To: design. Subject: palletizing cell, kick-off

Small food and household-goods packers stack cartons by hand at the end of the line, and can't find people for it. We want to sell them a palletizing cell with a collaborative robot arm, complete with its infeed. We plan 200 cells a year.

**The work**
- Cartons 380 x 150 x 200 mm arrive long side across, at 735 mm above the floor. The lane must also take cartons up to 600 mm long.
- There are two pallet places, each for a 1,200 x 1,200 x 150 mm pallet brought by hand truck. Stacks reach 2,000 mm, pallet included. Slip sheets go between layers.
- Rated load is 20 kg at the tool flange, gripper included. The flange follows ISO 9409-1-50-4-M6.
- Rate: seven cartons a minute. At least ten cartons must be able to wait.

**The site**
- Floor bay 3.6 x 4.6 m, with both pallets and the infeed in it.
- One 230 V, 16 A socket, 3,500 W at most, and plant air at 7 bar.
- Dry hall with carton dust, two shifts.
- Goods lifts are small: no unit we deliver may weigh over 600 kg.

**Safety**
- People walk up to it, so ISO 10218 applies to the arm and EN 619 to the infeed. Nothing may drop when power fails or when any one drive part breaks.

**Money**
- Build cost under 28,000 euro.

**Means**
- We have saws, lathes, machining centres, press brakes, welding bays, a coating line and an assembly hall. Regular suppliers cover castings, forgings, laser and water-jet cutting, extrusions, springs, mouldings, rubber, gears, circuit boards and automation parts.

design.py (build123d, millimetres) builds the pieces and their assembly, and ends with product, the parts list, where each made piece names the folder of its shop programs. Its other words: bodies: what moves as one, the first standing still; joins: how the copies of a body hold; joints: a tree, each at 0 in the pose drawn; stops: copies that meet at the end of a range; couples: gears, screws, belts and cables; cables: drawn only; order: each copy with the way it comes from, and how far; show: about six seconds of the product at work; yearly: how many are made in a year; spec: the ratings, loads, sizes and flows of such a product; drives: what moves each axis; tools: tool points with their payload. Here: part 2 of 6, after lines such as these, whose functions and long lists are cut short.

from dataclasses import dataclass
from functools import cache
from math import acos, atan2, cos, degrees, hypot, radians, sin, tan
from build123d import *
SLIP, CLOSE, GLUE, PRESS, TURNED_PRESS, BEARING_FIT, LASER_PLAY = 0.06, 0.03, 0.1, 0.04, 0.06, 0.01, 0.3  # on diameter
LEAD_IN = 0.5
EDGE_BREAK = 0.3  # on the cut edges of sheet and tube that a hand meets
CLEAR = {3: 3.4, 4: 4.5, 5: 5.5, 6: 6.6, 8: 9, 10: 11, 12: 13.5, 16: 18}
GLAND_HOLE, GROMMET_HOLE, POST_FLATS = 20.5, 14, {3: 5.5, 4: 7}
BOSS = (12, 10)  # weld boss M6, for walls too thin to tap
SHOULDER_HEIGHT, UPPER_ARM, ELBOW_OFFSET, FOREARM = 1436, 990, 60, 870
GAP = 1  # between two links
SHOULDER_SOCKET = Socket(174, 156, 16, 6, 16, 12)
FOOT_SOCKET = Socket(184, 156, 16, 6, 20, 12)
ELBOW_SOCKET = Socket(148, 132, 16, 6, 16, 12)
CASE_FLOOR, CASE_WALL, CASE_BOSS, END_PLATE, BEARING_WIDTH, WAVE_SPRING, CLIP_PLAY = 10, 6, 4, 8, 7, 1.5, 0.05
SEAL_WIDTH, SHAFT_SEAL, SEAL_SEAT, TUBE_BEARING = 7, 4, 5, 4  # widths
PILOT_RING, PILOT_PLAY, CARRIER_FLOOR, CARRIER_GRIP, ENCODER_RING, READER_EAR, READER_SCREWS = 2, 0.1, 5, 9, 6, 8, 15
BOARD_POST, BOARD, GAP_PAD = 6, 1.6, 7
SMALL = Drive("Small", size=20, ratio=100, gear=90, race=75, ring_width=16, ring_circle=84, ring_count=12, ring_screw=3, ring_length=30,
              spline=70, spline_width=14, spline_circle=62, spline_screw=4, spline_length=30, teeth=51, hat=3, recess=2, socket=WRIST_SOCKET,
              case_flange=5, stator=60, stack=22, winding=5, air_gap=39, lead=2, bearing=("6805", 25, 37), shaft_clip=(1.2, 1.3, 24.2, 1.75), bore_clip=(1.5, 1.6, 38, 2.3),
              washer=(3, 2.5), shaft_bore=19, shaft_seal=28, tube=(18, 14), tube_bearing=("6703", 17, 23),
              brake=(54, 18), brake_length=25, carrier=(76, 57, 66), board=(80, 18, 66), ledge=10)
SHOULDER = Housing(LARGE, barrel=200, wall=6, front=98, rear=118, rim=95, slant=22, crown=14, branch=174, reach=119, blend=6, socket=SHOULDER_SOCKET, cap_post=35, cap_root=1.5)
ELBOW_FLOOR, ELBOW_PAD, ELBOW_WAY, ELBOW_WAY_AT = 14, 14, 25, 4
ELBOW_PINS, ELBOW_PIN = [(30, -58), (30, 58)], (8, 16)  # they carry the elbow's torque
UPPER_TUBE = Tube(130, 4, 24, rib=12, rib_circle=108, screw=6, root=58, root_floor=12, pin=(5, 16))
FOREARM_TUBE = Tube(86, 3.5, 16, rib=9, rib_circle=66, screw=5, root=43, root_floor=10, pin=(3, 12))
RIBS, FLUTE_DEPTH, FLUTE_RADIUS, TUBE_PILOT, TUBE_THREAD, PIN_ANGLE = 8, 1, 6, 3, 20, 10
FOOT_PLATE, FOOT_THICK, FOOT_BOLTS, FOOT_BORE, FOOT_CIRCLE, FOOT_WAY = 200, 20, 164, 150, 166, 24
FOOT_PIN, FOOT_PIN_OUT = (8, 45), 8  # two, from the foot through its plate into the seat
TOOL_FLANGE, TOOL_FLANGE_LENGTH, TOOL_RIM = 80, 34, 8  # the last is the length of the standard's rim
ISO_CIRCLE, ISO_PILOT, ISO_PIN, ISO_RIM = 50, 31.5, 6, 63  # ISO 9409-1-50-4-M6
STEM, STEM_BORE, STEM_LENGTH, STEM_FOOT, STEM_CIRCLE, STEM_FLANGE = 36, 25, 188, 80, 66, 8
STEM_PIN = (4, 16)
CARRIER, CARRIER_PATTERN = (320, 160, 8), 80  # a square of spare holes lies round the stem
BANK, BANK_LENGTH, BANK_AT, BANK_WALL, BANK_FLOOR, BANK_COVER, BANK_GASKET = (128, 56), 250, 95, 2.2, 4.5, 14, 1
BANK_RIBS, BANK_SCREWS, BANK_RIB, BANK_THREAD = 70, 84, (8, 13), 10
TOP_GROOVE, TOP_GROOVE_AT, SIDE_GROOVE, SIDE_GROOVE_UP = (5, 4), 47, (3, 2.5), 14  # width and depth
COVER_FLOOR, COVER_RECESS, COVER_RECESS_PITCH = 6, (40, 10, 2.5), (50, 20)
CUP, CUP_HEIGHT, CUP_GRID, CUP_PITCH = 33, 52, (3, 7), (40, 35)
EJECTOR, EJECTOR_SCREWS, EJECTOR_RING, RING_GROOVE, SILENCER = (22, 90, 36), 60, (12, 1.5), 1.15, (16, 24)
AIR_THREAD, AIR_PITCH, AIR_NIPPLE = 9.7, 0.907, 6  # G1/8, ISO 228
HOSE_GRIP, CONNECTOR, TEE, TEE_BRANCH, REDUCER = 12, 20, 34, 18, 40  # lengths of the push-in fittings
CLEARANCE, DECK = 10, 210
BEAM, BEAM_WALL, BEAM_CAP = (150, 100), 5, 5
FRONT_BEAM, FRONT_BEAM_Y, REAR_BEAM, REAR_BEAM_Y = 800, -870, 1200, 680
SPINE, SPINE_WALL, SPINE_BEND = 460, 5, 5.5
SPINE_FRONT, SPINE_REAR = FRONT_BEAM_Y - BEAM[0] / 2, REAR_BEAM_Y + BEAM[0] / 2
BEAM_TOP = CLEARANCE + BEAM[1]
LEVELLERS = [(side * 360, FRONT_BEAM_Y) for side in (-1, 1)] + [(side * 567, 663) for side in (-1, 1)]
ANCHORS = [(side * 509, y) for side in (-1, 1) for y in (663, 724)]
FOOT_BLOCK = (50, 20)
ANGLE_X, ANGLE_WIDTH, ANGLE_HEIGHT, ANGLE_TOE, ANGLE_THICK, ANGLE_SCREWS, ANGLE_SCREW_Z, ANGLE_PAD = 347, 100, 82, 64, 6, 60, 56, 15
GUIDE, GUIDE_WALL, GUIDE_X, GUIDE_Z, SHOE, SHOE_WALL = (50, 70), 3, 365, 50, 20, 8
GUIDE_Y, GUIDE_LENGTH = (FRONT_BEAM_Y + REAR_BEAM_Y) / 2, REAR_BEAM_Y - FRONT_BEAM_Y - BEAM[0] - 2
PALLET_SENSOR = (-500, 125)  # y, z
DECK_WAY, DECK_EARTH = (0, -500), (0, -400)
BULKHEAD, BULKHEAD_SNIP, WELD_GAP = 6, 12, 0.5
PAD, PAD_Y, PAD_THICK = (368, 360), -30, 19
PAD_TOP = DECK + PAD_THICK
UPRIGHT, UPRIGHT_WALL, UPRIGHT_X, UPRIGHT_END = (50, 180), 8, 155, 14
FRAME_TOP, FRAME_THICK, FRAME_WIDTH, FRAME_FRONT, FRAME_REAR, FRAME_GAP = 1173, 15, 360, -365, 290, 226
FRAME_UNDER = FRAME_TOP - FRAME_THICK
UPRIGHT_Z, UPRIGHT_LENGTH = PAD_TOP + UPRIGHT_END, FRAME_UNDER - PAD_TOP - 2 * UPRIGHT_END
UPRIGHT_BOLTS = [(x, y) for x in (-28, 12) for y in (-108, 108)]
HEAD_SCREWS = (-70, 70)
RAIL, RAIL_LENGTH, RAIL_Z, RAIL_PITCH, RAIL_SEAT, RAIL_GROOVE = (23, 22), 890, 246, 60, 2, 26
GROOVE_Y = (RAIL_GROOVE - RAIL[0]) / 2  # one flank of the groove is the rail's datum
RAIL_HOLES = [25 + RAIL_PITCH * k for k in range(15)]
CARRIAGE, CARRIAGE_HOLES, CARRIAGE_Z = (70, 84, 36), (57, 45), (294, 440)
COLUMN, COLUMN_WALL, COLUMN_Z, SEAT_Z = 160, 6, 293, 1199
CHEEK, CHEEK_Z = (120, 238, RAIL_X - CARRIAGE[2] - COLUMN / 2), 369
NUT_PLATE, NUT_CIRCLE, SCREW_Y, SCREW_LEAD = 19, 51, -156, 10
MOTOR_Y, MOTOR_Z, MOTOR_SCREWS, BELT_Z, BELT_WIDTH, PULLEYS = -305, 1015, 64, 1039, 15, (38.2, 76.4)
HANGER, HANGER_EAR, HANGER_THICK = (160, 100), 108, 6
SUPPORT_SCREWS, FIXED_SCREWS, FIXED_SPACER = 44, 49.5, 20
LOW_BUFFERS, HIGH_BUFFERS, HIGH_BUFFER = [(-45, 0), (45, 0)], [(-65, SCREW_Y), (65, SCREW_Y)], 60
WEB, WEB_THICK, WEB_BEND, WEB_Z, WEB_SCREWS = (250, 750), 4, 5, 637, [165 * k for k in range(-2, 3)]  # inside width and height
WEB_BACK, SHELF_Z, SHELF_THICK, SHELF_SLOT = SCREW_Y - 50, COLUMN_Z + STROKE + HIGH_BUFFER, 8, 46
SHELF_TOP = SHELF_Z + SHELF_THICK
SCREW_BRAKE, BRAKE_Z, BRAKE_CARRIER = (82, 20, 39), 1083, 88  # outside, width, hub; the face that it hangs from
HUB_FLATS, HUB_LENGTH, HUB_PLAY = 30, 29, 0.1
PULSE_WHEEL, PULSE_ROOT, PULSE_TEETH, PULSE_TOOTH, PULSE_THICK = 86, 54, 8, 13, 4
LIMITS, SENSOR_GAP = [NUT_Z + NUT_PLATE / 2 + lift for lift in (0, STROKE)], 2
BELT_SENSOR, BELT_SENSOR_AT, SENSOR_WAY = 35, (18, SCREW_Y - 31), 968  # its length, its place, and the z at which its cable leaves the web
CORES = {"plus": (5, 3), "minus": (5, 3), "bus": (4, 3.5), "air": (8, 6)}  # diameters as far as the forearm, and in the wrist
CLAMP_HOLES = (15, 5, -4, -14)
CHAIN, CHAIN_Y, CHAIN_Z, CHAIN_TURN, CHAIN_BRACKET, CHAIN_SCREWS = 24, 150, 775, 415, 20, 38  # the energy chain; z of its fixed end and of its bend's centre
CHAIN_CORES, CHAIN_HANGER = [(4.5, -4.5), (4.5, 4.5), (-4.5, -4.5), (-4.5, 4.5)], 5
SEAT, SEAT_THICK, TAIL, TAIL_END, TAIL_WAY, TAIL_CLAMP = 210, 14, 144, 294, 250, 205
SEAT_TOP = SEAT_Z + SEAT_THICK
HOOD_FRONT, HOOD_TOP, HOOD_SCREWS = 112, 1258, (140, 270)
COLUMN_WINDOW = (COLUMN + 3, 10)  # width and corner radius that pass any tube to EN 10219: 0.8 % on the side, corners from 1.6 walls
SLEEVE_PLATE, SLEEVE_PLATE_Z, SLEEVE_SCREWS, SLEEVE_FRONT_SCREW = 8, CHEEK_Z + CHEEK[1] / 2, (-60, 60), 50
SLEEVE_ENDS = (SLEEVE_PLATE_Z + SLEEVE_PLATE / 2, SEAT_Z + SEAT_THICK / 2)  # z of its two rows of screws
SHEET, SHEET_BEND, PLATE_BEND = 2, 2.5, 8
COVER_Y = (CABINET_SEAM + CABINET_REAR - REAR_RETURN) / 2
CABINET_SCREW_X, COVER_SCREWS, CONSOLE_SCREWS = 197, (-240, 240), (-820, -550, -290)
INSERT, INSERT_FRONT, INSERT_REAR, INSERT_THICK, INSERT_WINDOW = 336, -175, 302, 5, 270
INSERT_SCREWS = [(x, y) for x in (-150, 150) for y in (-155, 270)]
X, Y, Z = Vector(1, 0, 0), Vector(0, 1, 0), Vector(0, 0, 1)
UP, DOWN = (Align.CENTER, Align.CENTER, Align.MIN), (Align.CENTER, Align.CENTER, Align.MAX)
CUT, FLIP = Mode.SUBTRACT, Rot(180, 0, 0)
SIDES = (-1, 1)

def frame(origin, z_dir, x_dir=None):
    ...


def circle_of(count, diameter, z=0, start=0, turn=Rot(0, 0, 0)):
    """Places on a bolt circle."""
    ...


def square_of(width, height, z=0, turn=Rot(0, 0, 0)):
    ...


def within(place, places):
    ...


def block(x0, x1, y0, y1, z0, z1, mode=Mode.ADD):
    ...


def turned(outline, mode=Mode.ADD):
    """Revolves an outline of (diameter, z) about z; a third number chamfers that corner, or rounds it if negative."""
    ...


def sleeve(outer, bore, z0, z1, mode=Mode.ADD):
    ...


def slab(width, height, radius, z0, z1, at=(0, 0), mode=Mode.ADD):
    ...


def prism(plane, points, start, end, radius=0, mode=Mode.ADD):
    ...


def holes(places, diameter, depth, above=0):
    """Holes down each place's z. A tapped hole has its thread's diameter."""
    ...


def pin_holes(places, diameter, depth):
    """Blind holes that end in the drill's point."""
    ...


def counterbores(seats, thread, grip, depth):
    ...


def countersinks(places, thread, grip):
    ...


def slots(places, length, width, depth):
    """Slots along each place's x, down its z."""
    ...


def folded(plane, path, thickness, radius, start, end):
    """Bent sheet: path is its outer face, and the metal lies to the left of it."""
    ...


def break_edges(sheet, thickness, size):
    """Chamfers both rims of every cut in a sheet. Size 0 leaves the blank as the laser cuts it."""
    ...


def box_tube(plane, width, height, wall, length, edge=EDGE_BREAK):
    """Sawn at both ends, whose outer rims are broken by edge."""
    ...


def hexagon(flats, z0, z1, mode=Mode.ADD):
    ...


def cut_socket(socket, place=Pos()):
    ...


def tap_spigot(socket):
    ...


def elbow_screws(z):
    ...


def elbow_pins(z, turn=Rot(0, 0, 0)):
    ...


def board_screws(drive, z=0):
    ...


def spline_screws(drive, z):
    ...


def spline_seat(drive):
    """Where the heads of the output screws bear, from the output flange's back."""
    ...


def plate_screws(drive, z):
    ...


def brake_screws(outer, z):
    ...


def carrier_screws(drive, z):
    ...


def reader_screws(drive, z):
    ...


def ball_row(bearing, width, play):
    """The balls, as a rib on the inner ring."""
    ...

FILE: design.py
@cache
def make_bearing_outer(bearing, width=BEARING_WIDTH):
    with BuildPart() as ring:
        turned([(bearing[2], 0, 0.3), *ball_row(bearing, width, 0.2), (bearing[2], width, 0.3)])
    return ring.part


@cache
def make_wave_spring(drive):
    """Waves in 0.5 strip, as fitted: squeezed from their free height, and drawn 0.2 into the bearing that they press."""
    radius, rise, waves = drive.bearing[2] / 2 - 2, (WAVE_SPRING + 0.2 - 0.5) / 2, drive.washer[0]
    wave = 360 // waves
    with BuildPart() as spring:
        for start in range(0, 360, wave):
            with BuildSketch(*[Plane(Rot(0, 0, a) * Pos(radius, 0, rise + 0.25 - rise * cos(radians(waves * a))) * Rot(90, 0, 0)) for a in range(start, start + wave + 1, 15)]):
                Rectangle(2.8, 0.5)
            loft(ruled=True)
    return spring.part


@cache
def make_brake(outer, width, hub):
    """Friction plate, armature and magnet of a spring-applied brake, which stands on z = 0."""
    bore, room = hub + 2, outer - 13
    with BuildPart() as brake:
        turned([(bore, 0), (outer, 0), (outer, width, 0.5), (bore, width), (bore, 5.2), (room, 5.2), (room, 2), (bore, 2)])
        holes(brake_screws(outer, width), CLEAR[3], width)
    return brake.part


DISC_FACES = (2.1, 5.1)  # from a brake's mounting face


@cache
def make_brake_disc(drive):
    """Its hub floats on the shaft's flats, between their shoulder and the encoder ring."""
    hub, rim, end, (low, high) = drive.brake_hub, drive.brake[0] - 14, drive.brake[1] + 1, DISC_FACES
    with BuildPart() as part:
        turned([(0, 0.4), (hub, 0.4), (hub, low), (rim, low), (rim, high), (hub, high), (hub, end - 0.4), (0, end - 0.4)])
        with BuildSketch():
            Circle((drive.bearing[1] - 1) / 2)
            Rectangle(drive.flats, hub, mode=Mode.INTERSECT)
        extrude(amount=end, mode=CUT)
    return part.part


@cache
def make_encoder_ring(outer, bore):
    """An unbroken magnetic track on a steel hub. It is bonded against its shoulder with medium-strength retaining compound, so that a puller gets it off."""
    with BuildPart() as ring:
        turned([(bore, 0, 0.2), (outer, 0), (outer, ENCODER_RING), (bore, ENCODER_RING, 0.2)])
    return ring.part


@cache
def make_encoder_head(drive):
    """It stands on the carrier's floor and reads both rings across 0.5 of air."""
    face, ear = drive.encoder / 2 + 0.5, drive.floor_top + READER_EAR
    with BuildPart() as head:
        block(-3.5, 3.5, face, face + 8, drive.floor_top, drive.brake_end - 1)
        slab(READER_SCREWS + 8, 8, 3.9, drive.floor_top, ear, (0, face + 4))
        countersinks(reader_screws(drive, ear), 3, READER_EAR)
    return head.part


LEAD_NOTCH, HEAD_ROOM = (12, 9), (6, 4)  # diameter and depth of the way for the brake's lead, and of the room for a screw's head


def reader_window(drive):
    return frame((0, drive.carrier[0] / 2, drive.shaft_end), Y)


@cache
def make_board_carrier(drive):
    """A cup over brake and encoder. It carries the cable tube's bearing, the reading head and the board, whose heat it leads to the end plate."""
    (outer, bore, circle), seat = drive.carrier, drive.tube_bearing[2] - BEARING_FIT
    shoulder, wall = drive.floor_top - TUBE_BEARING, drive.plate_end - drive.floor_end
    with BuildPart() as carrier:
        turned([(bore, drive.plate_end, 0.3), (outer, drive.plate_end), (outer, drive.floor_end, LEAD_IN), (seat - 2, drive.floor_end), (seat - 2, shoulder), (seat, shoulder),
                (seat, drive.floor_top, 0.3), (bore, drive.floor_top)])
        counterbores(carrier_screws(drive, drive.plate_end - CARRIER_GRIP), 3, CARRIER_GRIP, wall)
        holes(board_screws(drive, drive.floor_end), 3, 8)
        holes(reader_screws(drive, drive.floor_top), 3, CARRIER_FLOOR)
        holes([reader_window(drive)], 8, (outer - bore) / 2 + 0.5)
        holes([Pos(0, -circle / 2, drive.plate_end)], *LEAD_NOTCH)
        if drive.case_circle < outer:  # the end plate's screws lie under its wall
            holes([p * FLIP for p in plate_screws(drive, drive.plate_end)], *HEAD_ROOM)
    return carrier.part


@cache
def make_gap_pad(drive):
    """Soft, and squeezed between the board's three half bridges and the carrier."""
    radius = drive.board[0] / 2
    with BuildPart() as pad:
        slab(0.35 * radius, 0.85 * radius, 0, 0, GAP_PAD, (-0.52 * radius, 0))
    return pad.part


@cache
def make_cable_tube(drive):
    """It guards the cables in the hollow shaft, and carries the output's angle back to the encoder, where it runs in a bearing."""
    (outer, bore), top = drive.tube, GAP + drive.socket.depth
    front, rear = drive.spline_top + SEAL_SEAT, drive.ring_end + ENCODER_RING
    seat, journal = outer - 1 + TURNED_PRESS, drive.tube_bearing[1] + BEARING_FIT
    with BuildPart() as tube:
        turned([(bore, top), (seat, top, 0.3), (seat, front), (outer, front), (outer, rear), (journal, rear), (journal, drive.board_top, LEAD_IN), (bore, drive.board_top)])
    return tube.part


def flange_back(drive):
    """From the seat of the cable tube, over that of the shaft seal, to the pilot for the circular spline."""
    floor = drive.recess + SEAL_SEAT
    return [(drive.tube[0] - 1, floor, 0.3), (drive.shaft_seal, floor), (drive.shaft_seal, drive.recess, LEAD_IN), (drive.spline, drive.recess), (drive.spline, 0, LEAD_IN)]


@cache
def make_output_flange(drive):
    socket, bore = drive.socket, drive.tube[0] - 1
    with BuildPart() as flange:
        turned([*flange_back(drive), (socket.bore - SLIP, 0), (socket.bore - SLIP, socket.depth, 1), (bore, socket.depth)])
        counterbores(spline_screws(drive, spline_seat(drive)), drive.spline_screw, socket.depth, socket.depth)
        tap_spigot(socket)
    return flange.part


def tool_screws(z, turn=Rot(0, 0, 0)):
    return circle_of(4, ISO_CIRCLE, z, 45, turn)


@cache
def make_tool_flange():
    """Its face is ISO 9409-1-50-4-M6; the gear's screws pass in flutes in the rim."""
    drive, face, bore = SMALL, TOOL_FLANGE_LENGTH, SMALL.tube[0] - 1
    with BuildPart() as flange:
        turned([*flange_back(drive), (TOOL_FLANGE, 0), (TOOL_FLANGE, face - TOOL_RIM, 2), (ISO_RIM, face - TOOL_RIM), (ISO_RIM, face, LEAD_IN),
                (ISO_PILOT, face, LEAD_IN), (ISO_PILOT, drive.socket.depth), (bore, drive.socket.depth)])
        counterbores(spline_screws(drive, spline_seat(drive)), drive.spline_screw, face, face)
        holes(tool_screws(face), 6, 16)
        holes([Pos(ISO_CIRCLE / 2, 0, face)], ISO_PIN, 10)
    return flange.part


PLUGS = {"power edge": (0.65, -0.22), "power centre": (0.3, -0.5), "bus edge": (0.55, 0.26), "bus centre": (0.26, 0.58), "brake": (-0.1, 0.77), "encoder": (-0.05, -0.76),
         "U": (-0.78, -0.33), "V": (-0.78, 0), "W": (-0.78, 0.33), "wrist": (0.72, 0.28), "plus": (0.63, -0.23), "minus": (0.45, -0.47)}  # in board radii


def plug_place(board, name):
    return [round(share * board[0] / 2, 1) for share in PLUGS[name]]


@cache
def make_drive_board(outer, bore, circle):
    with BuildPart() as board:
        sleeve(outer, bore, 0, BOARD)
        holes(circle_of(4, circle, BOARD, 45), 3.2, BOARD)
    return board.part


# ---------------------------------------------------------------- Arm: foot and links

FOOT_HEIGHT = SHOULDER_HEIGHT - SHOULDER.front - GAP - SEAT_TOP - FOOT_THICK
FOOT_BOLT_SEAT, FOOT_SCREW_SEAT = 10, 7
FOOT_PIN_IN = FOOT_PIN[1] - FOOT_THICK - FOOT_PIN_OUT


def foot_screws(z):
    return circle_of(12, FOOT_CIRCLE, z, 15, FLIP)


def foot_pins(z):
    return circle_of(2, FOOT_CIRCLE, z)


@cache
def make_foot_plate():
    with BuildPart() as plate:
        slab(FOOT_PLATE, FOOT_PLATE, 4, 0, FOOT_THICK)
        holes([Pos(0, 0, FOOT_THICK)], FOOT_BORE - 10, FOOT_THICK)
        block(-FOOT_WAY / 2, FOOT_WAY / 2, 0, FOOT_PLATE, 0, FOOT_THICK, CUT)  # cable way
        counterbores(square_of(FOOT_BOLTS, FOOT_BOLTS, FOOT_BOLT_SEAT), 12, FOOT_THICK, FOOT_THICK)
        counterbores(foot_screws(FOOT_SCREW_SEAT), 6, FOOT_THICK, FOOT_THICK)
        holes(foot_pins(FOOT_THICK), FOOT_PIN[0], FOOT_THICK)
    return plate.part


@cache
def make_foot():
    with BuildPart() as foot:
        sleeve(FOOT_SOCKET.outer, FOOT_BORE, 0, FOOT_HEIGHT)
        cut_socket(FOOT_SOCKET)
        holes(circle_of(12, FOOT_CIRCLE, FOOT_HEIGHT, 15), 6, 18)
        holes(foot_pins(FOOT_HEIGHT), FOOT_PIN[0], FOOT_PIN_IN + 1)
    return foot.part


def tube_screws(tube, z, turn=Rot(0, 0, 0)):
    return circle_of(RIBS, tube.rib_circle, z, 180 / RIBS, turn)


def tube_pins(tube, z, turn=Rot(0, 0, 0), hand=1):
    """hand is -1 in a fitting that faces the other way."""
    return circle_of(2, tube.rib_circle, z, hand * PIN_ANGLE, turn)


@cache
def make_link_tube(tube, length):
    inner = tube.outer / 2 - tube.wall
    with BuildPart() as part:
        with BuildSketch():
            Circle(tube.outer / 2)
            Circle(inner, mode=CUT)
            for count, start, width in ((RIBS, 180 / RIBS, tube.rib), (2, PIN_ANGLE, tube.pin[0] + 4), (2, PIN_ANGLE + 5, tube.pin[0] + 4)):
                with PolarLocations(tube.rib_circle / 2, count, start):
                    Circle(width / 2)
                    Rectangle(inner + 1 - tube.rib_circle / 2, width, align=(Align.MIN, Align.CENTER))
            with PolarLocations(tube.outer / 2 + FLUTE_RADIUS - FLUTE_DEPTH, tube.flutes):
                Circle(FLUTE_RADIUS, mode=CUT)
        extrude(amount=length)
        holes(tube_screws(tube, 0, FLIP) + tube_screws(tube, length), tube.screw, TUBE_THREAD)
        pin_holes(tube_pins(tube, 0, FLIP) + tube_pins(tube, length), tube.pin[0], tube.pin[1] / 2 + 1)
    return part.part


@cache
def make_upper_arm_root():
    socket, tube = SHOULDER_SOCKET, UPPER_TUBE
    spigot, floor = socket.depth - 0.5, TUBE_PILOT - tube.root
    with BuildPart() as root:
        turned([(136, spigot), (socket.bore - SLIP, spigot, 1), (socket.bore - SLIP, 0), (socket.outer, 0), (socket.outer, -14, -20), (tube.outer + 6, -tube.root),
                (tube.outer + 0.4, -tube.root), (tube.outer + 0.4, floor), (90, floor), (90, floor + tube.root_floor), (124, floor + tube.root_floor), (136, -30)])
        holes(tube_screws(tube, floor + tube.root_floor), CLEAR[tube.screw], tube.root_floor)
        holes(tube_pins(tube, floor + tube.root_floor, hand=-1), tube.pin[0], tube.root_floor)
        tap_spigot(socket)
    return root.part


@cache
def make_forearm_root():
    socket, tube = ELBOW_SOCKET, FOREARM_TUBE
    floor = tube.root - TUBE_PILOT
    with BuildPart() as root:
        turned([(120, 0), (socket.outer, 0), (socket.outer, socket.depth + 4), (tube.outer + 6, tube.root), (tube.outer + 0.4, tube.root), (tube.outer + 0.4, floor),
                (50, floor), (50, floor - tube.root_floor), (80, floor - tube.root_floor), (120, socket.depth)])
        cut_socket(socket)
        holes(tube_screws(tube, floor - tube.root_floor, FLIP), CLEAR[tube.screw], tube.root_floor)
        holes(tube_pins(tube, floor), tube.pin[0], tube.root_floor)
    return root.part


def plug_seat(socket, tube):
    return socket.depth - tube.screw - 1


@cache
def make_tube_plug(socket, tube):
    length, bore = socket.depth - 0.5, tube.rib_circle - 20
    with BuildPart() as plug:
        turned([(bore, 0), (socket.bore - SLIP, 0), (socket.bore - SLIP, length, LEAD_IN), (bore, length)])
        counterbores(tube_screws(tube, plug_seat(socket, tube)), tube.screw, length, length)
        holes(tube_pins(tube, length), tube.pin[0], length)
        tap_spigot(socket)
    return plug.part


ELBOW_SCREW_SEAT = ELBOW_SOCKET.depth + 6.5


@cache
def make_elbow_plate():
    height = ELBOW_SOCKET.depth + ELBOW_FLOOR
    with BuildPart() as plate:
        turned([(0, 0), (ELBOW_SOCKET.outer, 0), (ELBOW_SOCKET.outer, height, 1), (0, height)])
        cut_socket(ELBOW_SOCKET)
        counterbores(elbow_screws(ELBOW_SCREW_SEAT), 6, height, 7)
        holes(elbow_pins(height), ELBOW_PIN[0], ELBOW_PIN[1] / 2 + 1)
        holes([Pos(ELBOW_WAY_AT, 0, height)], ELBOW_WAY, height)
    return plate.part


# ---------------------------------------------------------------- Gripper


def stem_screws(z):
    return circle_of(6, STEM_CIRCLE, z, 30)


def stem_pins(z):
    return circle_of(2, STEM_CIRCLE, z)


@cache
def make_stem():
    """It stands on z = 0; its head mates with ISO 9409-1-50-4-M6."""
    neck = STEM_LENGTH - STEM_FLANGE
    with BuildPart() as stem:
        turned([(STEM_BORE, 0), (STEM_FOOT, 0), (STEM_FOOT, STEM_FLANGE), (STEM, STEM_FLANGE), (STEM, neck), (ISO_RIM, neck), (ISO_RIM, STEM_LENGTH),
                (ISO_PILOT - SLIP, STEM_LENGTH), (ISO_PILOT - SLIP, STEM_LENGTH + 4, LEAD_IN), (STEM_BORE, STEM_LENGTH + 4)])
        holes(tool_screws(STEM_LENGTH), CLEAR[6], STEM_FLANGE)
        holes([Pos(ISO_CIRCLE / 2, 0, STEM_LENGTH)], ISO_PIN, STEM_FLANGE)
        holes(tool_screws(STEM_FLANGE), 7, STEM_FLANGE)  # the driver passes here
        holes(stem_screws(STEM_FLANGE), CLEAR[5], STEM_FLANGE)
        holes(stem_pins(STEM_FLANGE), STEM_PIN[0], STEM_FLANGE)
    return stem.part


def bank_screws():
    return [p for side in SIDES for p in within(Pos(side * BANK_AT, 0), square_of(BANK_RIBS, BANK_SCREWS))]


@cache
def make_carrier_plate(edge=EDGE_BREAK):
    """Its top is z = 0."""
    with BuildPart() as plate:
        slab(*CARRIER[:2], 8, -CARRIER[2], 0)
        break_edges(plate, CARRIER[2], edge)
        holes([Pos()], STEM_BORE + 5, CARRIER[2])
        holes(stem_screws(0), 5, CARRIER[2])
        holes(stem_pins(0), STEM_PIN[0], CARRIER[2])
        holes(bank_screws(), CLEAR[4], CARRIER[2])
        holes(square_of(CARRIER_PATTERN, CARRIER_PATTERN), CLEAR[6], CARRIER[2])
    return plate.part


def cup_places():
    return [Pos((i - (CUP_GRID[0] - 1) / 2) * CUP_PITCH[0], (k - (CUP_GRID[1] - 1) / 2) * CUP_PITCH[1], -BANK[1]) for i in range(CUP_GRID[0]) for k in range(CUP_GRID[1])]


def cover_screws(z):
    """Seen from a bank's end."""
    return square_of(BANK[0] - 10, BANK[1] - 10, z)


def bank_end(side):
    return frame((0, side * BANK_LENGTH / 2, -BANK[1] / 2), Y * side, X)


EJECTOR_FACE = frame((-BANK[0] / 2, 0, -BANK[1] / 2), -X, Y)
EJECTOR_INLET = frame((EJECTOR[1] / 2, 0, EJECTOR[0] / 2), X, Y)


@cache
def make_bank():
    """Vacuum chamber: an extrusion along y, with its top at z = 0. Every screw ends blind in a rib."""
    (rib, deep), half, low, boss = BANK_RIB, BANK[0] / 2, -BANK[1], 10
    roof, flank, groove = -TOP_GROOVE[1] - BANK_WALL, half - SIDE_GROOVE[1] - BANK_WALL, low + SIDE_GROOVE_UP
    lower = [(half - boss, low + BANK_FLOOR), (half - boss, low + boss), (flank, low + boss), (flank, groove + 4), (half - BANK_WALL, groove + 6)]
    land = [(half - BANK_WALL, low / 2 - 6), (half - deep, low / 2 - rib / 2), (half - deep, low / 2 + rib / 2), (half - BANK_WALL, low / 2 + 6)]
    upper = [(half - BANK_WALL, -boss), (half - boss, -boss), (half - boss, roof), ((BANK_RIBS + rib) / 2, roof), ((BANK_RIBS + rib) / 2, -deep),
             ((BANK_RIBS - rib) / 2, -deep), ((BANK_RIBS - rib) / 2, -BANK_WALL)]
    with BuildPart() as bank:
        prism(Plane.XZ, [(-half, low), (half, low), (half, 0), (-half, 0)], -BANK_LENGTH / 2, BANK_LENGTH / 2, 2)
        prism(Plane.XZ, lower + upper + [(-x, z) for x, z in (lower + land + upper)[::-1]], -BANK_LENGTH / 2, BANK_LENGTH / 2, 0.5, CUT)
        for side in SIDES:
            with Locations(frame((side * (half + 1.4), 0, -SIDE_GROOVE_UP), Y)):
                Cylinder(2, BANK_LENGTH, mode=CUT)
            with Locations((side * half, 0, groove)):
                Box(2 * SIDE_GROOVE[1], BANK_LENGTH, SIDE_GROOVE[0], mode=CUT)
            slab(TOP_GROOVE[0], BANK_LENGTH, 0, -TOP_GROOVE[1], 0, (side * TOP_GROOVE_AT, 0), CUT)
            holes(within(bank_end(side), cover_screws(0)), 4, 14)
        holes(square_of(BANK_RIBS, BANK_SCREWS), 4, BANK_THREAD)
        holes([p * FLIP for p in cup_places()], 10, BANK_FLOOR)  # M10 x 1
        holes([EJECTOR_FACE * Pos(side * EJECTOR_SCREWS / 2, 0) for side in SIDES], 4, BANK_THREAD)
        holes([EJECTOR_FACE], 6.8, deep)
    return bank.part


BANK_COVER_SEAT = BANK_COVER - 5


@cache
def make_bank_cover():
    with BuildPart() as cover:
        slab(*BANK, 3, 0, BANK_COVER)
        slab(BANK[0] - 26, BANK[1] - 16, 7, 0, BANK_COVER - COVER_FLOOR, mode=CUT)
        with BuildSketch(Plane.XY.offset(BANK_COVER)):
            with GridLocations(*COVER_RECESS_PITCH, 2, 2):
                RectangleRounded(*COVER_RECESS[:2], 4)
        extrude(amount=-COVER_RECESS[2], mode=CUT)
        counterbores(cover_screws(BANK_COVER_SEAT), 4, BANK_COVER, BANK_COVER)
    return cover.part


@cache
def make_bank_gasket():
    with BuildPart() as gasket:
        slab(*BANK, 3, 0, BANK_GASKET)
        slab(BANK[0] - 26, BANK[1] - 16, 7, 0, BANK_GASKET, mode=CUT)
        holes(cover_screws(BANK_GASKET), CLEAR[4], BANK_GASKET)
    return gasket.part


@cache
def make_cup():
    """Bellows cup with 3.5 folds on an M10 x 1 nipple; it hangs from z = 0."""
    folds = [(20, -9), (CUP - 2, -16), (20, -23), (CUP - 2, -30), (20, -37), (CUP - 2, -44), (24, -48), (CUP, -CUP_HEIGHT)]
    with BuildPart() as cup:
        turned([(4, 6), (10, 6), (10, 0), (20, 0), *folds, *[(d - 3, z) for d, z in folds[::-1]], (4, -9)])
    return cup.part


@cache
def make_ejector():
    """Compact ejector with its valve, filter and vacuum switch. Its vacuum port lies on z = 0; the air comes in at +x, and leaves by the silencer at -x"""
    depth, length, height = EJECTOR
    with BuildPart() as ejector:
        slab(length, height, 3, 0, depth)
        holes([Pos(side * EJECTOR_SCREWS / 2, 0, depth) for side in SIDES], CLEAR[4], depth)
        holes([FLIP], 8, 10)
        sleeve(EJECTOR_RING[0] + 2.8 * EJECTOR_RING[1], EJECTOR_RING[0], 0, RING_GROOVE, CUT)
        holes([EJECTOR_INLET], AIR_THREAD, AIR_NIPPLE + 2)
        with Locations(frame((-length / 2, 0, depth / 2), -X)):
            Cylinder(SILENCER[0] / 2, SILENCER[1], align=UP)
        holes([frame((-length / 2 - SILENCER[1], 0, depth / 2), -X)], SILENCER[0] / 2, SILENCER[1])
    return ejector.part


TEE_SIDE = frame((TEE_BRANCH, 0, TEE / 2), X)


@cache
def make_air_fitting(length, tee=False):
    """Push-in fitting with a G1/8 nipple under z = 0. The tee's body swivels, and has a second socket toward +x"""
    hose = CORES["air"][1]
    with BuildPart() as fitting:
        turned([(0, -AIR_NIPPLE), (AIR_THREAD, -AIR_NIPPLE, LEAD_IN), (AIR_THREAD, 0), (2 * hose, 0), (2 * hose, length, 1), (0, length)])
        hexagon(13, 0, 5)
        if tee:
            with Locations(TEE_SIDE):
                Cylinder(hose - 0.5, TEE_BRANCH, align=DOWN)
            holes([TEE_SIDE], hose, HOSE_GRIP)
            holes([TEE_SIDE], hose - 2, TEE_BRANCH)
        holes([Pos(0, 0, length)], hose, HOSE_GRIP)
        holes([Pos(0, 0, length)], hose - 1, length + AIR_NIPPLE)
    return fitting.part


@cache
def make_hose_reducer():
    """Push-in union; the wide hose goes in at z = 0"""
    wide, narrow = CORES["air"]
    with BuildPart() as reducer:
        turned([(wide, 0), (wide + 6, 0, 1), (wide + 6, REDUCER / 2), (narrow + 6, REDUCER / 2 + 2), (narrow + 6, REDUCER, 1), (narrow, REDUCER),
                (narrow, REDUCER - HOSE_GRIP), (narrow - 2, REDUCER - HOSE_GRIP), (narrow - 2, HOSE_GRIP), (wide, HOSE_GRIP)])
    return reducer.part


# ---------------------------------------------------------------- Base


def beam_holes(y):
    """Places on a cross beam that lies at y."""
    near = lambda points: [Pos(px, py - y) for px, py in points if abs(py - y) < BEAM[0] / 2]
    return near(LEVELLERS), near(ANCHORS)


BEAM_SINK = 1  # takes the burr off the holes


@cache
def make_beam(length, y):
    levellers, anchors = beam_holes(y)
    with BuildPart() as beam:
        box_tube(Plane.YZ, *BEAM, BEAM_WALL, length - 2 * BEAM_CAP)
        for turn in (FLIP, Rot(0, 0, 0)):
            mouths = [p * turn * Pos(0, 0, BEAM[1] / 2) for p in levellers + anchors]
            holes(mouths, CLEAR[16], BEAM_WALL)
            with Locations(*mouths):
                Cone(CLEAR[16] / 2, CLEAR[16] / 2 + BEAM_SINK, BEAM_SINK, align=DOWN, mode=CUT)
    return beam.part


@cache
def make_beam_cap():
    with BuildPart() as cap:
        slab(*BEAM, 2 * BEAM_WALL, 0, BEAM_CAP)
    return cap.part


@cache
def make_foot_block():
    with BuildPart() as part:
        slab(FOOT_BLOCK[0] - 6, FOOT_BLOCK[0], 3, 0, FOOT_BLOCK[1])
        holes([Pos(0, 0, FOOT_BLOCK[1])], 16, FOOT_BLOCK[1])
    return part.part


@cache
def make_leveller():
    """A hexagon key sets it through the beam's top, and a nylon patch on its thread keeps the setting."""
    with BuildPart() as foot:
        turned([(0, 0), (60, 0), (60, 4, 1), (16, 4), (16, 60, 1), (0, 60)])
        hexagon(8, 52, 60, CUT)
    return foot.part


@cache
def make_beam_plug():
    """It closes the key's hole in the front beam, and its barb springs out under the wall"""
    neck, barb, tip = CLEAR[16] - 0.1, CLEAR[16] + 0.8, -BEAM_WALL - 3
    with BuildPart() as plug:
        turned([(0, 0.6), (20, 0.6), (20, 0), (neck, 0), (neck, -BEAM_WALL), (barb, -BEAM_WALL), (neck - 0.5, tip), (neck - 2, tip), (neck - 2, -1), (0, -1)])
    return plug.part


def cabinet_screws(ys):
    return [Pos(side * CABINET_SCREW_X, y) for side in SIDES for y in ys]


DECK_SCREWS = cabinet_screws([COVER_Y + y for y in COVER_SCREWS]), cabinet_screws(CONSOLE_SCREWS)


def pallet_sensor(side):
    return frame((side * SPINE / 2, PALLET_SENSOR[0], PALLET_SENSOR[1] - DECK), X * side)


@cache
def make_spine():
    """A folded channel, notched over both beams; its deck is z = 0."""
    half, low = SPINE / 2, CLEARANCE - DECK
    with BuildPart() as spine:
        folded(Plane.XZ, [(half, low), (half, 0), (-half, 0), (-half, low)], SPINE_WALL, SPINE_BEND, SPINE_WALL - SPINE_REAR, -SPINE_FRONT - SPINE_WALL)
        for y in (FRONT_BEAM_Y, REAR_BEAM_Y):
            block(-half, half, y - BEAM[0] / 2, y + BEAM[0] / 2, low, BEAM_TOP - DECK, CUT)
        holes(DECK_SCREWS[0] + DECK_SCREWS[1] + [Pos(*DECK_EARTH)], 5, SPINE_WALL)
        holes([Pos(*DECK_WAY)], GLAND_HOLE, SPINE_WALL)
        holes([pallet_sensor(side) for side in SIDES], 12, SPINE_WALL)
    return spine.part


@cache
def make_spine_floor():
    """It closes the channel against twisting"""
    with BuildPart() as floor:
        slab(SPINE - 2 * SPINE_WALL, GUIDE_LENGTH + 2, 0, 0, SPINE_WALL)
        holes([Pos(0, DECK_WAY[1] - GUIDE_Y, SPINE_WALL)], 120, SPINE_WALL)
    return floor.part


@cache
def make_bulkhead():
    """One stands under each end of the column pad and leads the lift's weight and moments into the spine's walls, so that the deck isn't bent"""
    with BuildPart() as bulkhead:
        with BuildSketch() as outline:
            Rectangle(SPINE - 2 * (SPINE_WALL + WELD_GAP), DECK - CLEARANCE - 2 * SPINE_WALL, align=(Align.CENTER, Align.MAX))
            chamfer(outline.vertices(), BULKHEAD_SNIP)
        extrude(amount=BULKHEAD / 2, both=True)
    return bulkhead.part


@cache
def make_spine_end(edge=EDGE_BREAK):
    with BuildPart() as end:
        with BuildSketch() as outline:
            Rectangle(SPINE, DECK - BEAM_TOP, align=(Align.CENTER, Align.MAX))
            fillet(outline.vertices().group_by(Axis.Y)[-1], SPINE_BEND + SPINE_WALL)
        extrude(amount=SPINE_WALL)
        break_edges(end, SPINE_WALL, edge)
    return end.part


def upright_place(side):
    """An upright's inner face looks along its -x."""
    return Rot(0, 0, 90 - 90 * side) * Pos(UPRIGHT_X, 0)


def upright_bolts(z):
    return [upright_place(side) * Pos(x, y, z) for side in SIDES for x, y in UPRIGHT_BOLTS]


def support_screws(z):
    return within(Pos(0, SCREW_Y), square_of(SUPPORT_SCREWS, SUPPORT_SCREWS, z))


@cache
def make_column_pad():
    """Its milled top is z = 0"""
    with BuildPart() as pad:
        slab(*PAD, 5, -PAD_THICK, 0, (0, PAD_Y))
        holes(upright_bolts(0), 12, PAD_THICK)
        holes(support_screws(0), 5, PAD_THICK)
        holes([Pos(*p) for p in LOW_BUFFERS], 8, PAD_THICK)
    return pad.part


def angle_screws(z):
    return [Pos(side * ANGLE_SCREWS / 2, 0, z) for side in SIDES]


@cache
def make_angle_pad():
    with BuildPart() as pad:
        slab(ANGLE_WIDTH - 10, 60, 4, 0, ANGLE_PAD)
        holes(angle_screws(ANGLE_PAD), 10, ANGLE_PAD)
    return pad.part


@cache
def make_angle_foot():
    """Its back is y = 0 and its sole z = 0."""
    with BuildPart() as foot:
        folded(Plane.YZ, [(-ANGLE_TOE, 0), (0, 0), (0, ANGLE_HEIGHT)], ANGLE_THICK, PLATE_BEND, -ANGLE_WIDTH / 2, ANGLE_WIDTH / 2)
        fillet(foot.edges().filter_by(Axis.Z).group_by(Axis.Y)[0], 15)
        fillet(foot.edges().filter_by(Axis.Y).group_by(Axis.Z)[-1], 10)
        slots([frame((side * ANGLE_SCREWS / 2, -ANGLE_THICK, ANGLE_SCREW_Z), -Y, Z) for side in SIDES], 30, CLEAR[10], ANGLE_THICK)
    return foot.part


GUIDE_SCREW_Y = GUIDE_LENGTH / 2 + 1 - SHOE / 2


@cache
def make_pallet_guide():
    with BuildPart() as guide:
        box_tube(Plane.XZ, *GUIDE, GUIDE_WALL, GUIDE_LENGTH)
        holes([Pos(0, side * GUIDE_SCREW_Y, GUIDE[1] / 2) for side in SIDES], BOSS[0], GUIDE_WALL)
    return guide.part


@cache
def make_guide_shoe():
    """An angle over the guide's end, which stays behind the face that leads the pallet; x points to that face."""
    half, top, low = GUIDE[0] / 2, GUIDE[1] / 2, 6 - GUIDE[1] / 2
    with BuildPart() as shoe:
        prism(Plane.XY, [(half - 1, top), (half - 1, top + SHOE_WALL), (-half - SHOE_WALL, top + SHOE_WALL), (-half - SHOE_WALL, low), (-half, low), (-half, top)], -SHOE / 2, SHOE / 2, 3)
        holes([frame((0, top + SHOE_WALL, 0), Y)], CLEAR[6], SHOE_WALL)
    return shoe.part

# ---------------------------------------------------------------- Lift


@cache
def make_upright():
    """Foot and head are faced, and welded on in a jig; the rail's seat is then milled square to the sole. The first rail is set against its datum, and the second follows the column."""
    half = UPRIGHT[0] / 2
    with BuildPart() as upright:
        box_tube(Plane.XY.offset(UPRIGHT_LENGTH / 2), *UPRIGHT, UPRIGHT_WALL, UPRIGHT_LENGTH, edge=0)
        block(-half, RAIL_SEAT - half, GROOVE_Y - RAIL_GROOVE / 2, GROOVE_Y + RAIL_GROOVE / 2, 0, UPRIGHT_LENGTH, CUT)
        holes([frame((RAIL_SEAT - half, 0, RAIL_Z - UPRIGHT_Z + z), -X) for z in RAIL_HOLES], 6, UPRIGHT_WALL)
        for side in SIDES:
            holes([frame((0, side * UPRIGHT[1] / 2, WEB_Z - UPRIGHT_Z + z), Y * side) for z in WEB_SCREWS], 8, UPRIGHT_WALL)
    return upright.part


@cache
def make_upright_foot():
    with BuildPart() as foot:
        slab(72, 250, 5, 0, UPRIGHT_END, (-8, 0))
        holes([Pos(x, y, UPRIGHT_END) for x, y in UPRIGHT_BOLTS], CLEAR[12], UPRIGHT_END)
        holes([Pos(0, 0, UPRIGHT_END)], 20, UPRIGHT_END)  # vent
        slab(UPRIGHT[0], RAIL_GROOVE + 14, 5, 0, UPRIGHT_END, (RAIL_SEAT + 1 - UPRIGHT[0], GROOVE_Y), CUT)  # the cutter of the rail's seat runs out here
    return foot.part


@cache
def make_upright_head():
    with BuildPart() as head:
        slab(UPRIGHT[0] - 3, UPRIGHT[1] - 3, 2 * UPRIGHT_WALL - 1.5, 0, UPRIGHT_END)
        holes([Pos(0, y, UPRIGHT_END) for y in HEAD_SCREWS], 10, UPRIGHT_END)
    return head.part


def web_screws(y):
    return [frame((side * UPRIGHT_X, y, WEB_Z + z), -Y, X) for side in SIDES for z in WEB_SCREWS]


def clamp_screws(z):
    return [Pos(side * 24, 0, z) for side in SIDES]


def limit_switches(x):
    """In the web's right wall; they look at the nut plate."""
    return [frame((x, SCREW_Y, z), -X) for z in LIMITS]


WEB_FACE = -UPRIGHT[1] / 2 - WEB_THICK
WEB_WAY = frame((BELT_SENSOR_AT[0], WEB_BACK - WEB_THICK, SENSOR_WAY), -Y)


@cache
def make_lift_web():
    """A hat section round the ball screw, which ties the uprights together; its slots leave their spacing to the column."""
    right = [(FRAME_WIDTH / 2, -UPRIGHT[1] / 2), (WEB[0] / 2, -UPRIGHT[1] / 2), (WEB[0] / 2, WEB_BACK)]
    with BuildPart() as web:
        folded(Plane.XY, right + [(-x, y) for x, y in right[::-1]], WEB_THICK, WEB_BEND, WEB_Z - WEB[1] / 2, WEB_Z + WEB[1] / 2)
        slots(web_screws(WEB_FACE), CLEAR[8] + 3, CLEAR[8], WEB_THICK)
        holes(limit_switches(WEB[0] / 2), 12, WEB_THICK)
        holes([WEB_WAY], GROMMET_HOLE, WEB_THICK)
    return web.part


@cache
def make_brake_shelf():
    """It lies under the ball screw's pulley and brake, carries the upper buffers and the belt sensor, and is slotted to pass the screw and its catch nut."""
    half, rear, corner = WEB[0] / 2, -FRAME_GAP / 2, 2 * WEB_BEND
    right = [(half - corner, WEB_BACK), (half, WEB_BACK + corner), (half, rear)]
    with BuildPart() as shelf:
        prism(Plane.XY, right + [(-x, y) for x, y in right[::-1]], SHELF_Z, SHELF_TOP)
        slots([Pos(0, rear, SHELF_TOP) * Rot(0, 0, 90)], 2 * (rear - SCREW_Y) + SHELF_SLOT, SHELF_SLOT, SHELF_THICK)
        holes([Pos(*BELT_SENSOR_AT, SHELF_TOP)], 12, SHELF_THICK)
        holes([Pos(*p, SHELF_TOP) for p in HIGH_BUFFERS], 8, SHELF_THICK)
    return shelf.part


def chain_screws(z):
    return [Pos(0, side * CHAIN_SCREWS / 2, z) for side in SIDES]


def cut_chain_end(top, thickness):
    """The way for the cables and the threads for a bracket, in the plate that an end of the chain hangs from."""
    holes([top], CHAIN, thickness)
    holes(within(top, chain_screws(0)), 5, thickness)


def chain_hanger_screws(out):
    return [frame((0, out, WEB_Z + z - CHAIN_Z), Y) for z in WEB_SCREWS[-2:]]


@cache
def make_chain_hanger():
    """An angle on the back of the right upright."""
    reach = CHAIN_Y - UPRIGHT[1] / 2
    with BuildPart() as hanger:
        folded(Plane.YZ, [(0, WEB_Z + WEB_SCREWS[-1] - CHAIN_Z + 20), (0, 0), (reach + 32, 0)], CHAIN_HANGER, 6, -20, 20)
        holes(chain_hanger_screws(CHAIN_HANGER), CLEAR[8], CHAIN_HANGER)
        cut_chain_end(Pos(0, reach, CHAIN_HANGER), CHAIN_HANGER)
    return hanger.part


@cache
def make_chain_bracket():
    """An end of the energy chain, with four ways in which its lines are tied; it hangs from z = 0."""
    with BuildPart() as bracket:
        slab(CHAIN + 4, CHAIN_SCREWS + 12, 2, -CHAIN_BRACKET, 0)
        holes(chain_screws(0), CLEAR[5], CHAIN_BRACKET)
        holes([Pos(*at) for at in CHAIN_CORES], CORES["air"][0], CHAIN_BRACKET)
    return bracket.part


@cache
def make_cable_clamp():
    with BuildPart() as clamp:
        slab(62, 20, 2, 0, 24)
        holes(clamp_screws(24), CLEAR[5], 24)
        for x, (diameter, _) in zip(CLAMP_HOLES, CORES.values()):
            holes([frame((x, 10, 12), Y)], diameter, 20)
    return clamp.part


def head_screws(z):
    return [Pos(side * UPRIGHT_X, y, z) for side in SIDES for y in HEAD_SCREWS]


def fixed_screws(z):
    return within(Pos(0, SCREW_Y), square_of(FIXED_SCREWS, FIXED_SCREWS, z))


def hanger_screws(z, turn=Rot(0, 0, 0)):
    return square_of(2 * HANGER_EAR, 56, z, turn)


@cache
def make_top_frame():
    """Open to the rear, so that it slides on round the column; its top is z = 0."""
    half, gap, nose = FRAME_WIDTH / 2, FRAME_GAP / 2, HANGER_EAR + 20
    right = [(nose, FRAME_FRONT), (nose, MOTOR_Y + 50), (half, INSERT_FRONT), (half, FRAME_REAR), (gap, FRAME_REAR), (gap, -gap)]
    with BuildPart() as top:
        prism(Plane.XY, right + [(-x, y) for x, y in right[::-1]], -FRAME_THICK, 0, 8)
        slots(head_screws(0), CLEAR[10] + 4, CLEAR[10], FRAME_THICK)  # the uprights keep the spacing that the column gives them
        holes(fixed_screws(0), CLEAR[6], FRAME_THICK)
        holes(within(Pos(0, MOTOR_Y), hanger_screws(0)), 6, FRAME_THICK)
        holes([Pos(*p) for p in INSERT_SCREWS], 4, FRAME_THICK)
    return top.part


@cache
def make_motor_hanger():
    """The motor's flange bears on z = 0; slots in the ears let it tension the belt."""
    half, top, ear = HANGER[0] / 2, FRAME_UNDER - MOTOR_Z - HANGER_THICK, HANGER_EAR + 16
    with BuildPart() as hanger:
        folded(Plane.XZ, [(-ear, top), (-half, top), (-half, 0), (half, 0), (half, top), (ear, top)], HANGER_THICK, PLATE_BEND, -HANGER[1] / 2, HANGER[1] / 2)
        holes([Pos(0, 0, HANGER_THICK)], 70.4, HANGER_THICK)  # pilot of an 80 mm servo flange
        holes(square_of(MOTOR_SCREWS, MOTOR_SCREWS, HANGER_THICK), 6, HANGER_THICK)
        slots(hanger_screws(top + HANGER_THICK, Rot(0, 0, 90)), 16, CLEAR[6], HANGER_THICK)
    return hanger.part


def rail_section(play=0):
    """Across a profile rail, with its base on z = 0."""
    half, top = RAIL[0] / 2 + play, RAIL[1] + play
    right = [(half, 0), (half, 8), (half - 3, 11), (half - 3, 13), (half, 16), (half, top)]
    return right + [(-x, z) for x, z in right[::-1]]


RAIL_SCREW_SEAT, CARRIAGE_FLANGE = 13, 14


@cache
def make_rail():
    with BuildPart() as rail:
        prism(Plane.YZ, rail_section(), 0, RAIL_LENGTH)
        counterbores([Pos(x, 0, RAIL_SCREW_SEAT) for x in RAIL_HOLES], 6, RAIL[1], RAIL[1])
    return rail.part


def carriage_screws(z):
    return square_of(CARRIAGE_HOLES[1], CARRIAGE_HOLES[0], z, FLIP)


@cache
def make_carriage():
    width, length, height = CARRIAGE
    with BuildPart() as carriage:
        block(-length / 2, length / 2, -23, 23, 5.5, height)
        block(-length / 2 + 13, length / 2 - 13, -width / 2, width / 2, height - CARRIAGE_FLANGE, height)
        prism(Plane.YZ, rail_section(0.05), -length / 2, length / 2, mode=CUT)
        holes(carriage_screws(height - CARRIAGE_FLANGE), CLEAR[6], CARRIAGE_FLANGE)
    return carriage.part


@cache
def make_column():
    with BuildPart() as column:
        box_tube(Plane.XY, COLUMN, COLUMN, COLUMN_WALL, SEAT_Z - COLUMN_Z, edge=0)
    return column.part


@cache
def make_cheek():
    """A pad for two carriages; its x points up."""
    with BuildPart() as cheek:
        slab(CHEEK[1], CHEEK[0], 3, 0, CHEEK[2])
        for z in CARRIAGE_Z:
            holes(within(Pos(z - CHEEK_Z, 0), square_of(CARRIAGE_HOLES[1], CARRIAGE_HOLES[0], CHEEK[2])), 6, CHEEK[2])
    return cheek.part


def nut_screws(z):
    return [Rot(0, 0, a) * Pos(NUT_CIRCLE / 2, 0, z) * FLIP for a in (-45, 0, 45, 135, 180, 225)]  # DIN 69051


@cache
def make_nut_plate():
    """Its milled underside is held square to the cheeks' faces in the welding jig."""
    front, rear = SCREW_Y - 45, COLUMN / 2 + 5
    with BuildPart() as plate:
        slab(COLUMN, rear - front, 5, 0, NUT_PLATE, (0, (rear + front) / 2))
        holes([Pos(0, SCREW_Y, NUT_PLATE)], 40.6, NUT_PLATE)
        holes([Pos(0, 0, NUT_PLATE)], 40, NUT_PLATE)  # vent
        holes(within(Pos(0, SCREW_Y), nut_screws(0)), 6, NUT_PLATE)
    return plate.part


def seat_outline(grow=0):
    """The right half of the seat and its tail."""
    half, tail = SEAT / 2 + grow, TAIL / 2 + grow
    return [(half, -half), (half, half), (tail, half), (tail, TAIL_END + grow)]


def seat_plate(z0, z1, grow=0, mode=Mode.ADD):
    right = seat_outline(grow)
    prism(Plane.XY, right + [(-x, y) for x, y in right[::-1]], z0, z1, 3, mode)


def hood_screws(out, z, sides=SIDES):
    """Along the tail; out is measured from the seat's edge."""
    return [frame((side * (TAIL / 2 + out), y, z), X * side) for side in sides for y in HOOD_SCREWS]


def sleeve_screws(out, z, sides=SIDES):
    """Round the square part."""
    return [frame(*place) for side in sides for place in (
        *[((side * (SEAT / 2 + out), y, z), X * side) for y in SLEEVE_SCREWS], ((side * SLEEVE_FRONT_SCREW, -SEAT / 2 - out, z), -Y))]


@cache
def make_seat():
    with BuildPart() as seat:
        seat_plate(0, SEAT_THICK)
        slab(44, 36, 10, 0, SEAT_THICK, (0, TAIL_WAY - 6), CUT)
        holes(square_of(FOOT_BOLTS, FOOT_BOLTS, SEAT_THICK), 12, SEAT_THICK)
        pin_holes(foot_pins(SEAT_THICK), FOOT_PIN[0], FOOT_PIN_OUT + 1)
        holes(within(Pos(0, TAIL_CLAMP), clamp_screws(SEAT_THICK)), 5, SEAT_THICK)
        holes(hood_screws(0, SEAT_THICK / 2) + sleeve_screws(0, SEAT_THICK / 2), 4, 12)
    return seat.part


@cache
def make_sleeve_plate():
    """It drops over the column, is lined up with the seat and welded onto the cheeks. It holds the sleeve's lower end and the moving end of the energy chain."""
    with BuildPart() as plate:
        seat_plate(0, SLEEVE_PLATE)
        slab(COLUMN_WINDOW[0], *COLUMN_WINDOW, 0, SLEEVE_PLATE, mode=CUT)
        cut_chain_end(Pos(0, CHAIN_Y, SLEEVE_PLATE), SLEEVE_PLATE)
        holes(hood_screws(0, SLEEVE_PLATE / 2) + sleeve_screws(0, SLEEVE_PLATE / 2), 4, 12)
    return plate.part


@cache
def make_sleeve_half(edge=EDGE_BREAK):
    """Two of them case the column and its cables. They rise with it, and fill the roof's opening all through the stroke."""
    right, row = seat_outline(SHEET), (SLEEVE_ENDS[1] - SLEEVE_ENDS[0]) / 2
    with BuildPart() as half:
        folded(Plane.XY, [(0.5, right[0][1]), *right, (0.5, right[-1][1])], SHEET, SHEET_BEND, -row - SEAT_THICK / 2, row + SEAT_THICK / 2)
        break_edges(half, SHEET, edge)
        for z in (-row, row):
            holes(hood_screws(SHEET, z, [1]) + sleeve_screws(SHEET, z, [1]), CLEAR[4], SHEET)
    return half.part


@cache
def make_hood():
    half, top, rear, bend = TAIL / 2 + 2 * SHEET, HOOD_TOP - SEAT_Z, TAIL_END + 2 * SHEET, SHEET + SHEET_BEND
    with BuildPart() as hood:
        folded(Plane.XZ, [(half, 2), (half, top), (-half, top), (-half, 2)], SHEET, SHEET_BEND, bend - rear, -HOOD_FRONT - 1)
        folded(Plane.YZ, [(rear, 2), (rear, top), (rear - 20, top)], SHEET, SHEET_BEND, bend - half, half - bend)
        holes(hood_screws(2 * SHEET, SEAT_THICK / 2), CLEAR[4], SHEET)
    return hood.part


SUPPORT, SUPPORT_FLANGE, SUPPORT_RING = 20, 11, 12  # FF17
SUPPORT_BEARING, SUPPORT_CLIP = ("6203", 17, 40), (1.2, 1.3, 16.4, 1.75)  # they come loose with the FF17 housing, and go onto the screw first
SUPPORT_Z = PAD_TOP + SUPPORT - 2 - SUPPORT_RING
FIXED_HEIGHT, FIXED_FLANGE, FIXED_SPIGOT, LOCK_NUT = 52, 22, 57, 11  # FK20
FIXED_TOP = FRAME_UNDER - FIXED_SPACER  # with the spacers out one at a time, a new belt passes their places and the screw's end
PULLEY_HUB, JOURNAL, FEATHER = 14, (17, 20), (6, 25, 3.5)  # DIN 6885: width, length, depth in the shaft
PULLEY_Z, HUB_Z, LOCK_NUT_Z = BELT_Z - PULLEY_HUB, BELT_Z + BELT_WIDTH + 2, FIXED_TOP + 0.5
PULSE_Z = PULLEY_Z - PULSE_THICK


def key_seat(shaft, z):
    """The floor of the keyway in a shaft whose pulley starts at z."""
    return frame((shaft / 2 - FEATHER[2], 0, z + 2 + FEATHER[1] / 2), X, Z)


@cache
def make_key():
    with BuildPart() as key:
        with BuildSketch():
            SlotOverall(FEATHER[1], FEATHER[0])
        extrude(amount=FEATHER[0])
    return key.part


@cache
def make_ball_screw():
    """Bought with its ends machined."""
    end, low, top, groove = PAD_TOP + 2, SUPPORT_Z + SUPPORT_RING, LOCK_NUT_Z + LOCK_NUT + 1, SUPPORT_Z - CLIP_PLAY - SUPPORT_CLIP[0]
    with BuildPart() as screw:
        turned([(0, end), (JOURNAL[0] + BEARING_FIT, end, LEAD_IN), (JOURNAL[0] + BEARING_FIT, low), (25, low, 1), (25, PULSE_Z),
                (JOURNAL[1], PULSE_Z), (JOURNAL[1], top, LEAD_IN), (0, top)])
        sleeve(25, SUPPORT_CLIP[2], groove, groove + SUPPORT_CLIP[1], CUT)
        add([key_seat(JOURNAL[1], z) * make_key() for z in (PULSE_Z, HUB_Z)], mode=CUT)
    return screw.part


def cut_keyway(bore, length):
    block(0, bore / 2 + FEATHER[0] - FEATHER[2] + 0.3, -FEATHER[0] / 2 - 0.01, FEATHER[0] / 2 + 0.01, 0, length, CUT)


@cache
def make_pulse_wheel():
    """Clamped on the ball screw under the pulley, on the pulley's key. The belt sensor counts its teeth."""
    with BuildPart() as wheel:
        with BuildSketch() as outline:
            Circle(PULSE_ROOT / 2)
            with PolarLocations(0, PULSE_TEETH):
                Rectangle(PULSE_WHEEL / 2, PULSE_TOOTH, align=(Align.MIN, Align.CENTER))
            fillet(outline.vertices(), 2)
            Circle((JOURNAL[1] + LASER_PLAY) / 2, mode=CUT)
            Rectangle(JOURNAL[1] / 2 + FEATHER[0] - FEATHER[2] + 0.5, FEATHER[0] + LASER_PLAY, align=(Align.MIN, Align.CENTER), mode=CUT)
        extrude(amount=PULSE_THICK)
    return wheel.part


def hub_square(z0, z1, play=0, mode=Mode.ADD):
    """A square with turned corners, one of which lies over the keyway."""
    with BuildSketch(Plane.XY.offset(z0)) as outline:
        Rectangle(HUB_FLATS + play, HUB_FLATS + play, rotation=45)
        Circle((SCREW_BRAKE[2] + play) / 2, mode=Mode.INTERSECT)
    extrude(outline.sketch, z1 - z0, mode=mode)


@cache
def make_screw_brake_hub():
    """Keyed to the ball screw itself, so that the column is held without the belt."""
    with BuildPart() as hub:
        hub_square(0, HUB_LENGTH)
        chamfer(hub.edges().group_by(Axis.Z)[-1], LEAD_IN)
        holes([Pos(0, 0, HUB_LENGTH)], JOURNAL[1] + SLIP, HUB_LENGTH)
        cut_keyway(JOURNAL[1], HUB_LENGTH)
    return hub.part


@cache
def make_screw_brake_disc():
    """It slides on the square hub, so that it runs free between friction plate and armature and is gripped on both faces."""
    with BuildPart() as disc:
        sleeve(SCREW_BRAKE[0] - 14, HUB_FLATS, *DISC_FACES)
        hub_square(*DISC_FACES, HUB_PLAY, CUT)
    return disc.part
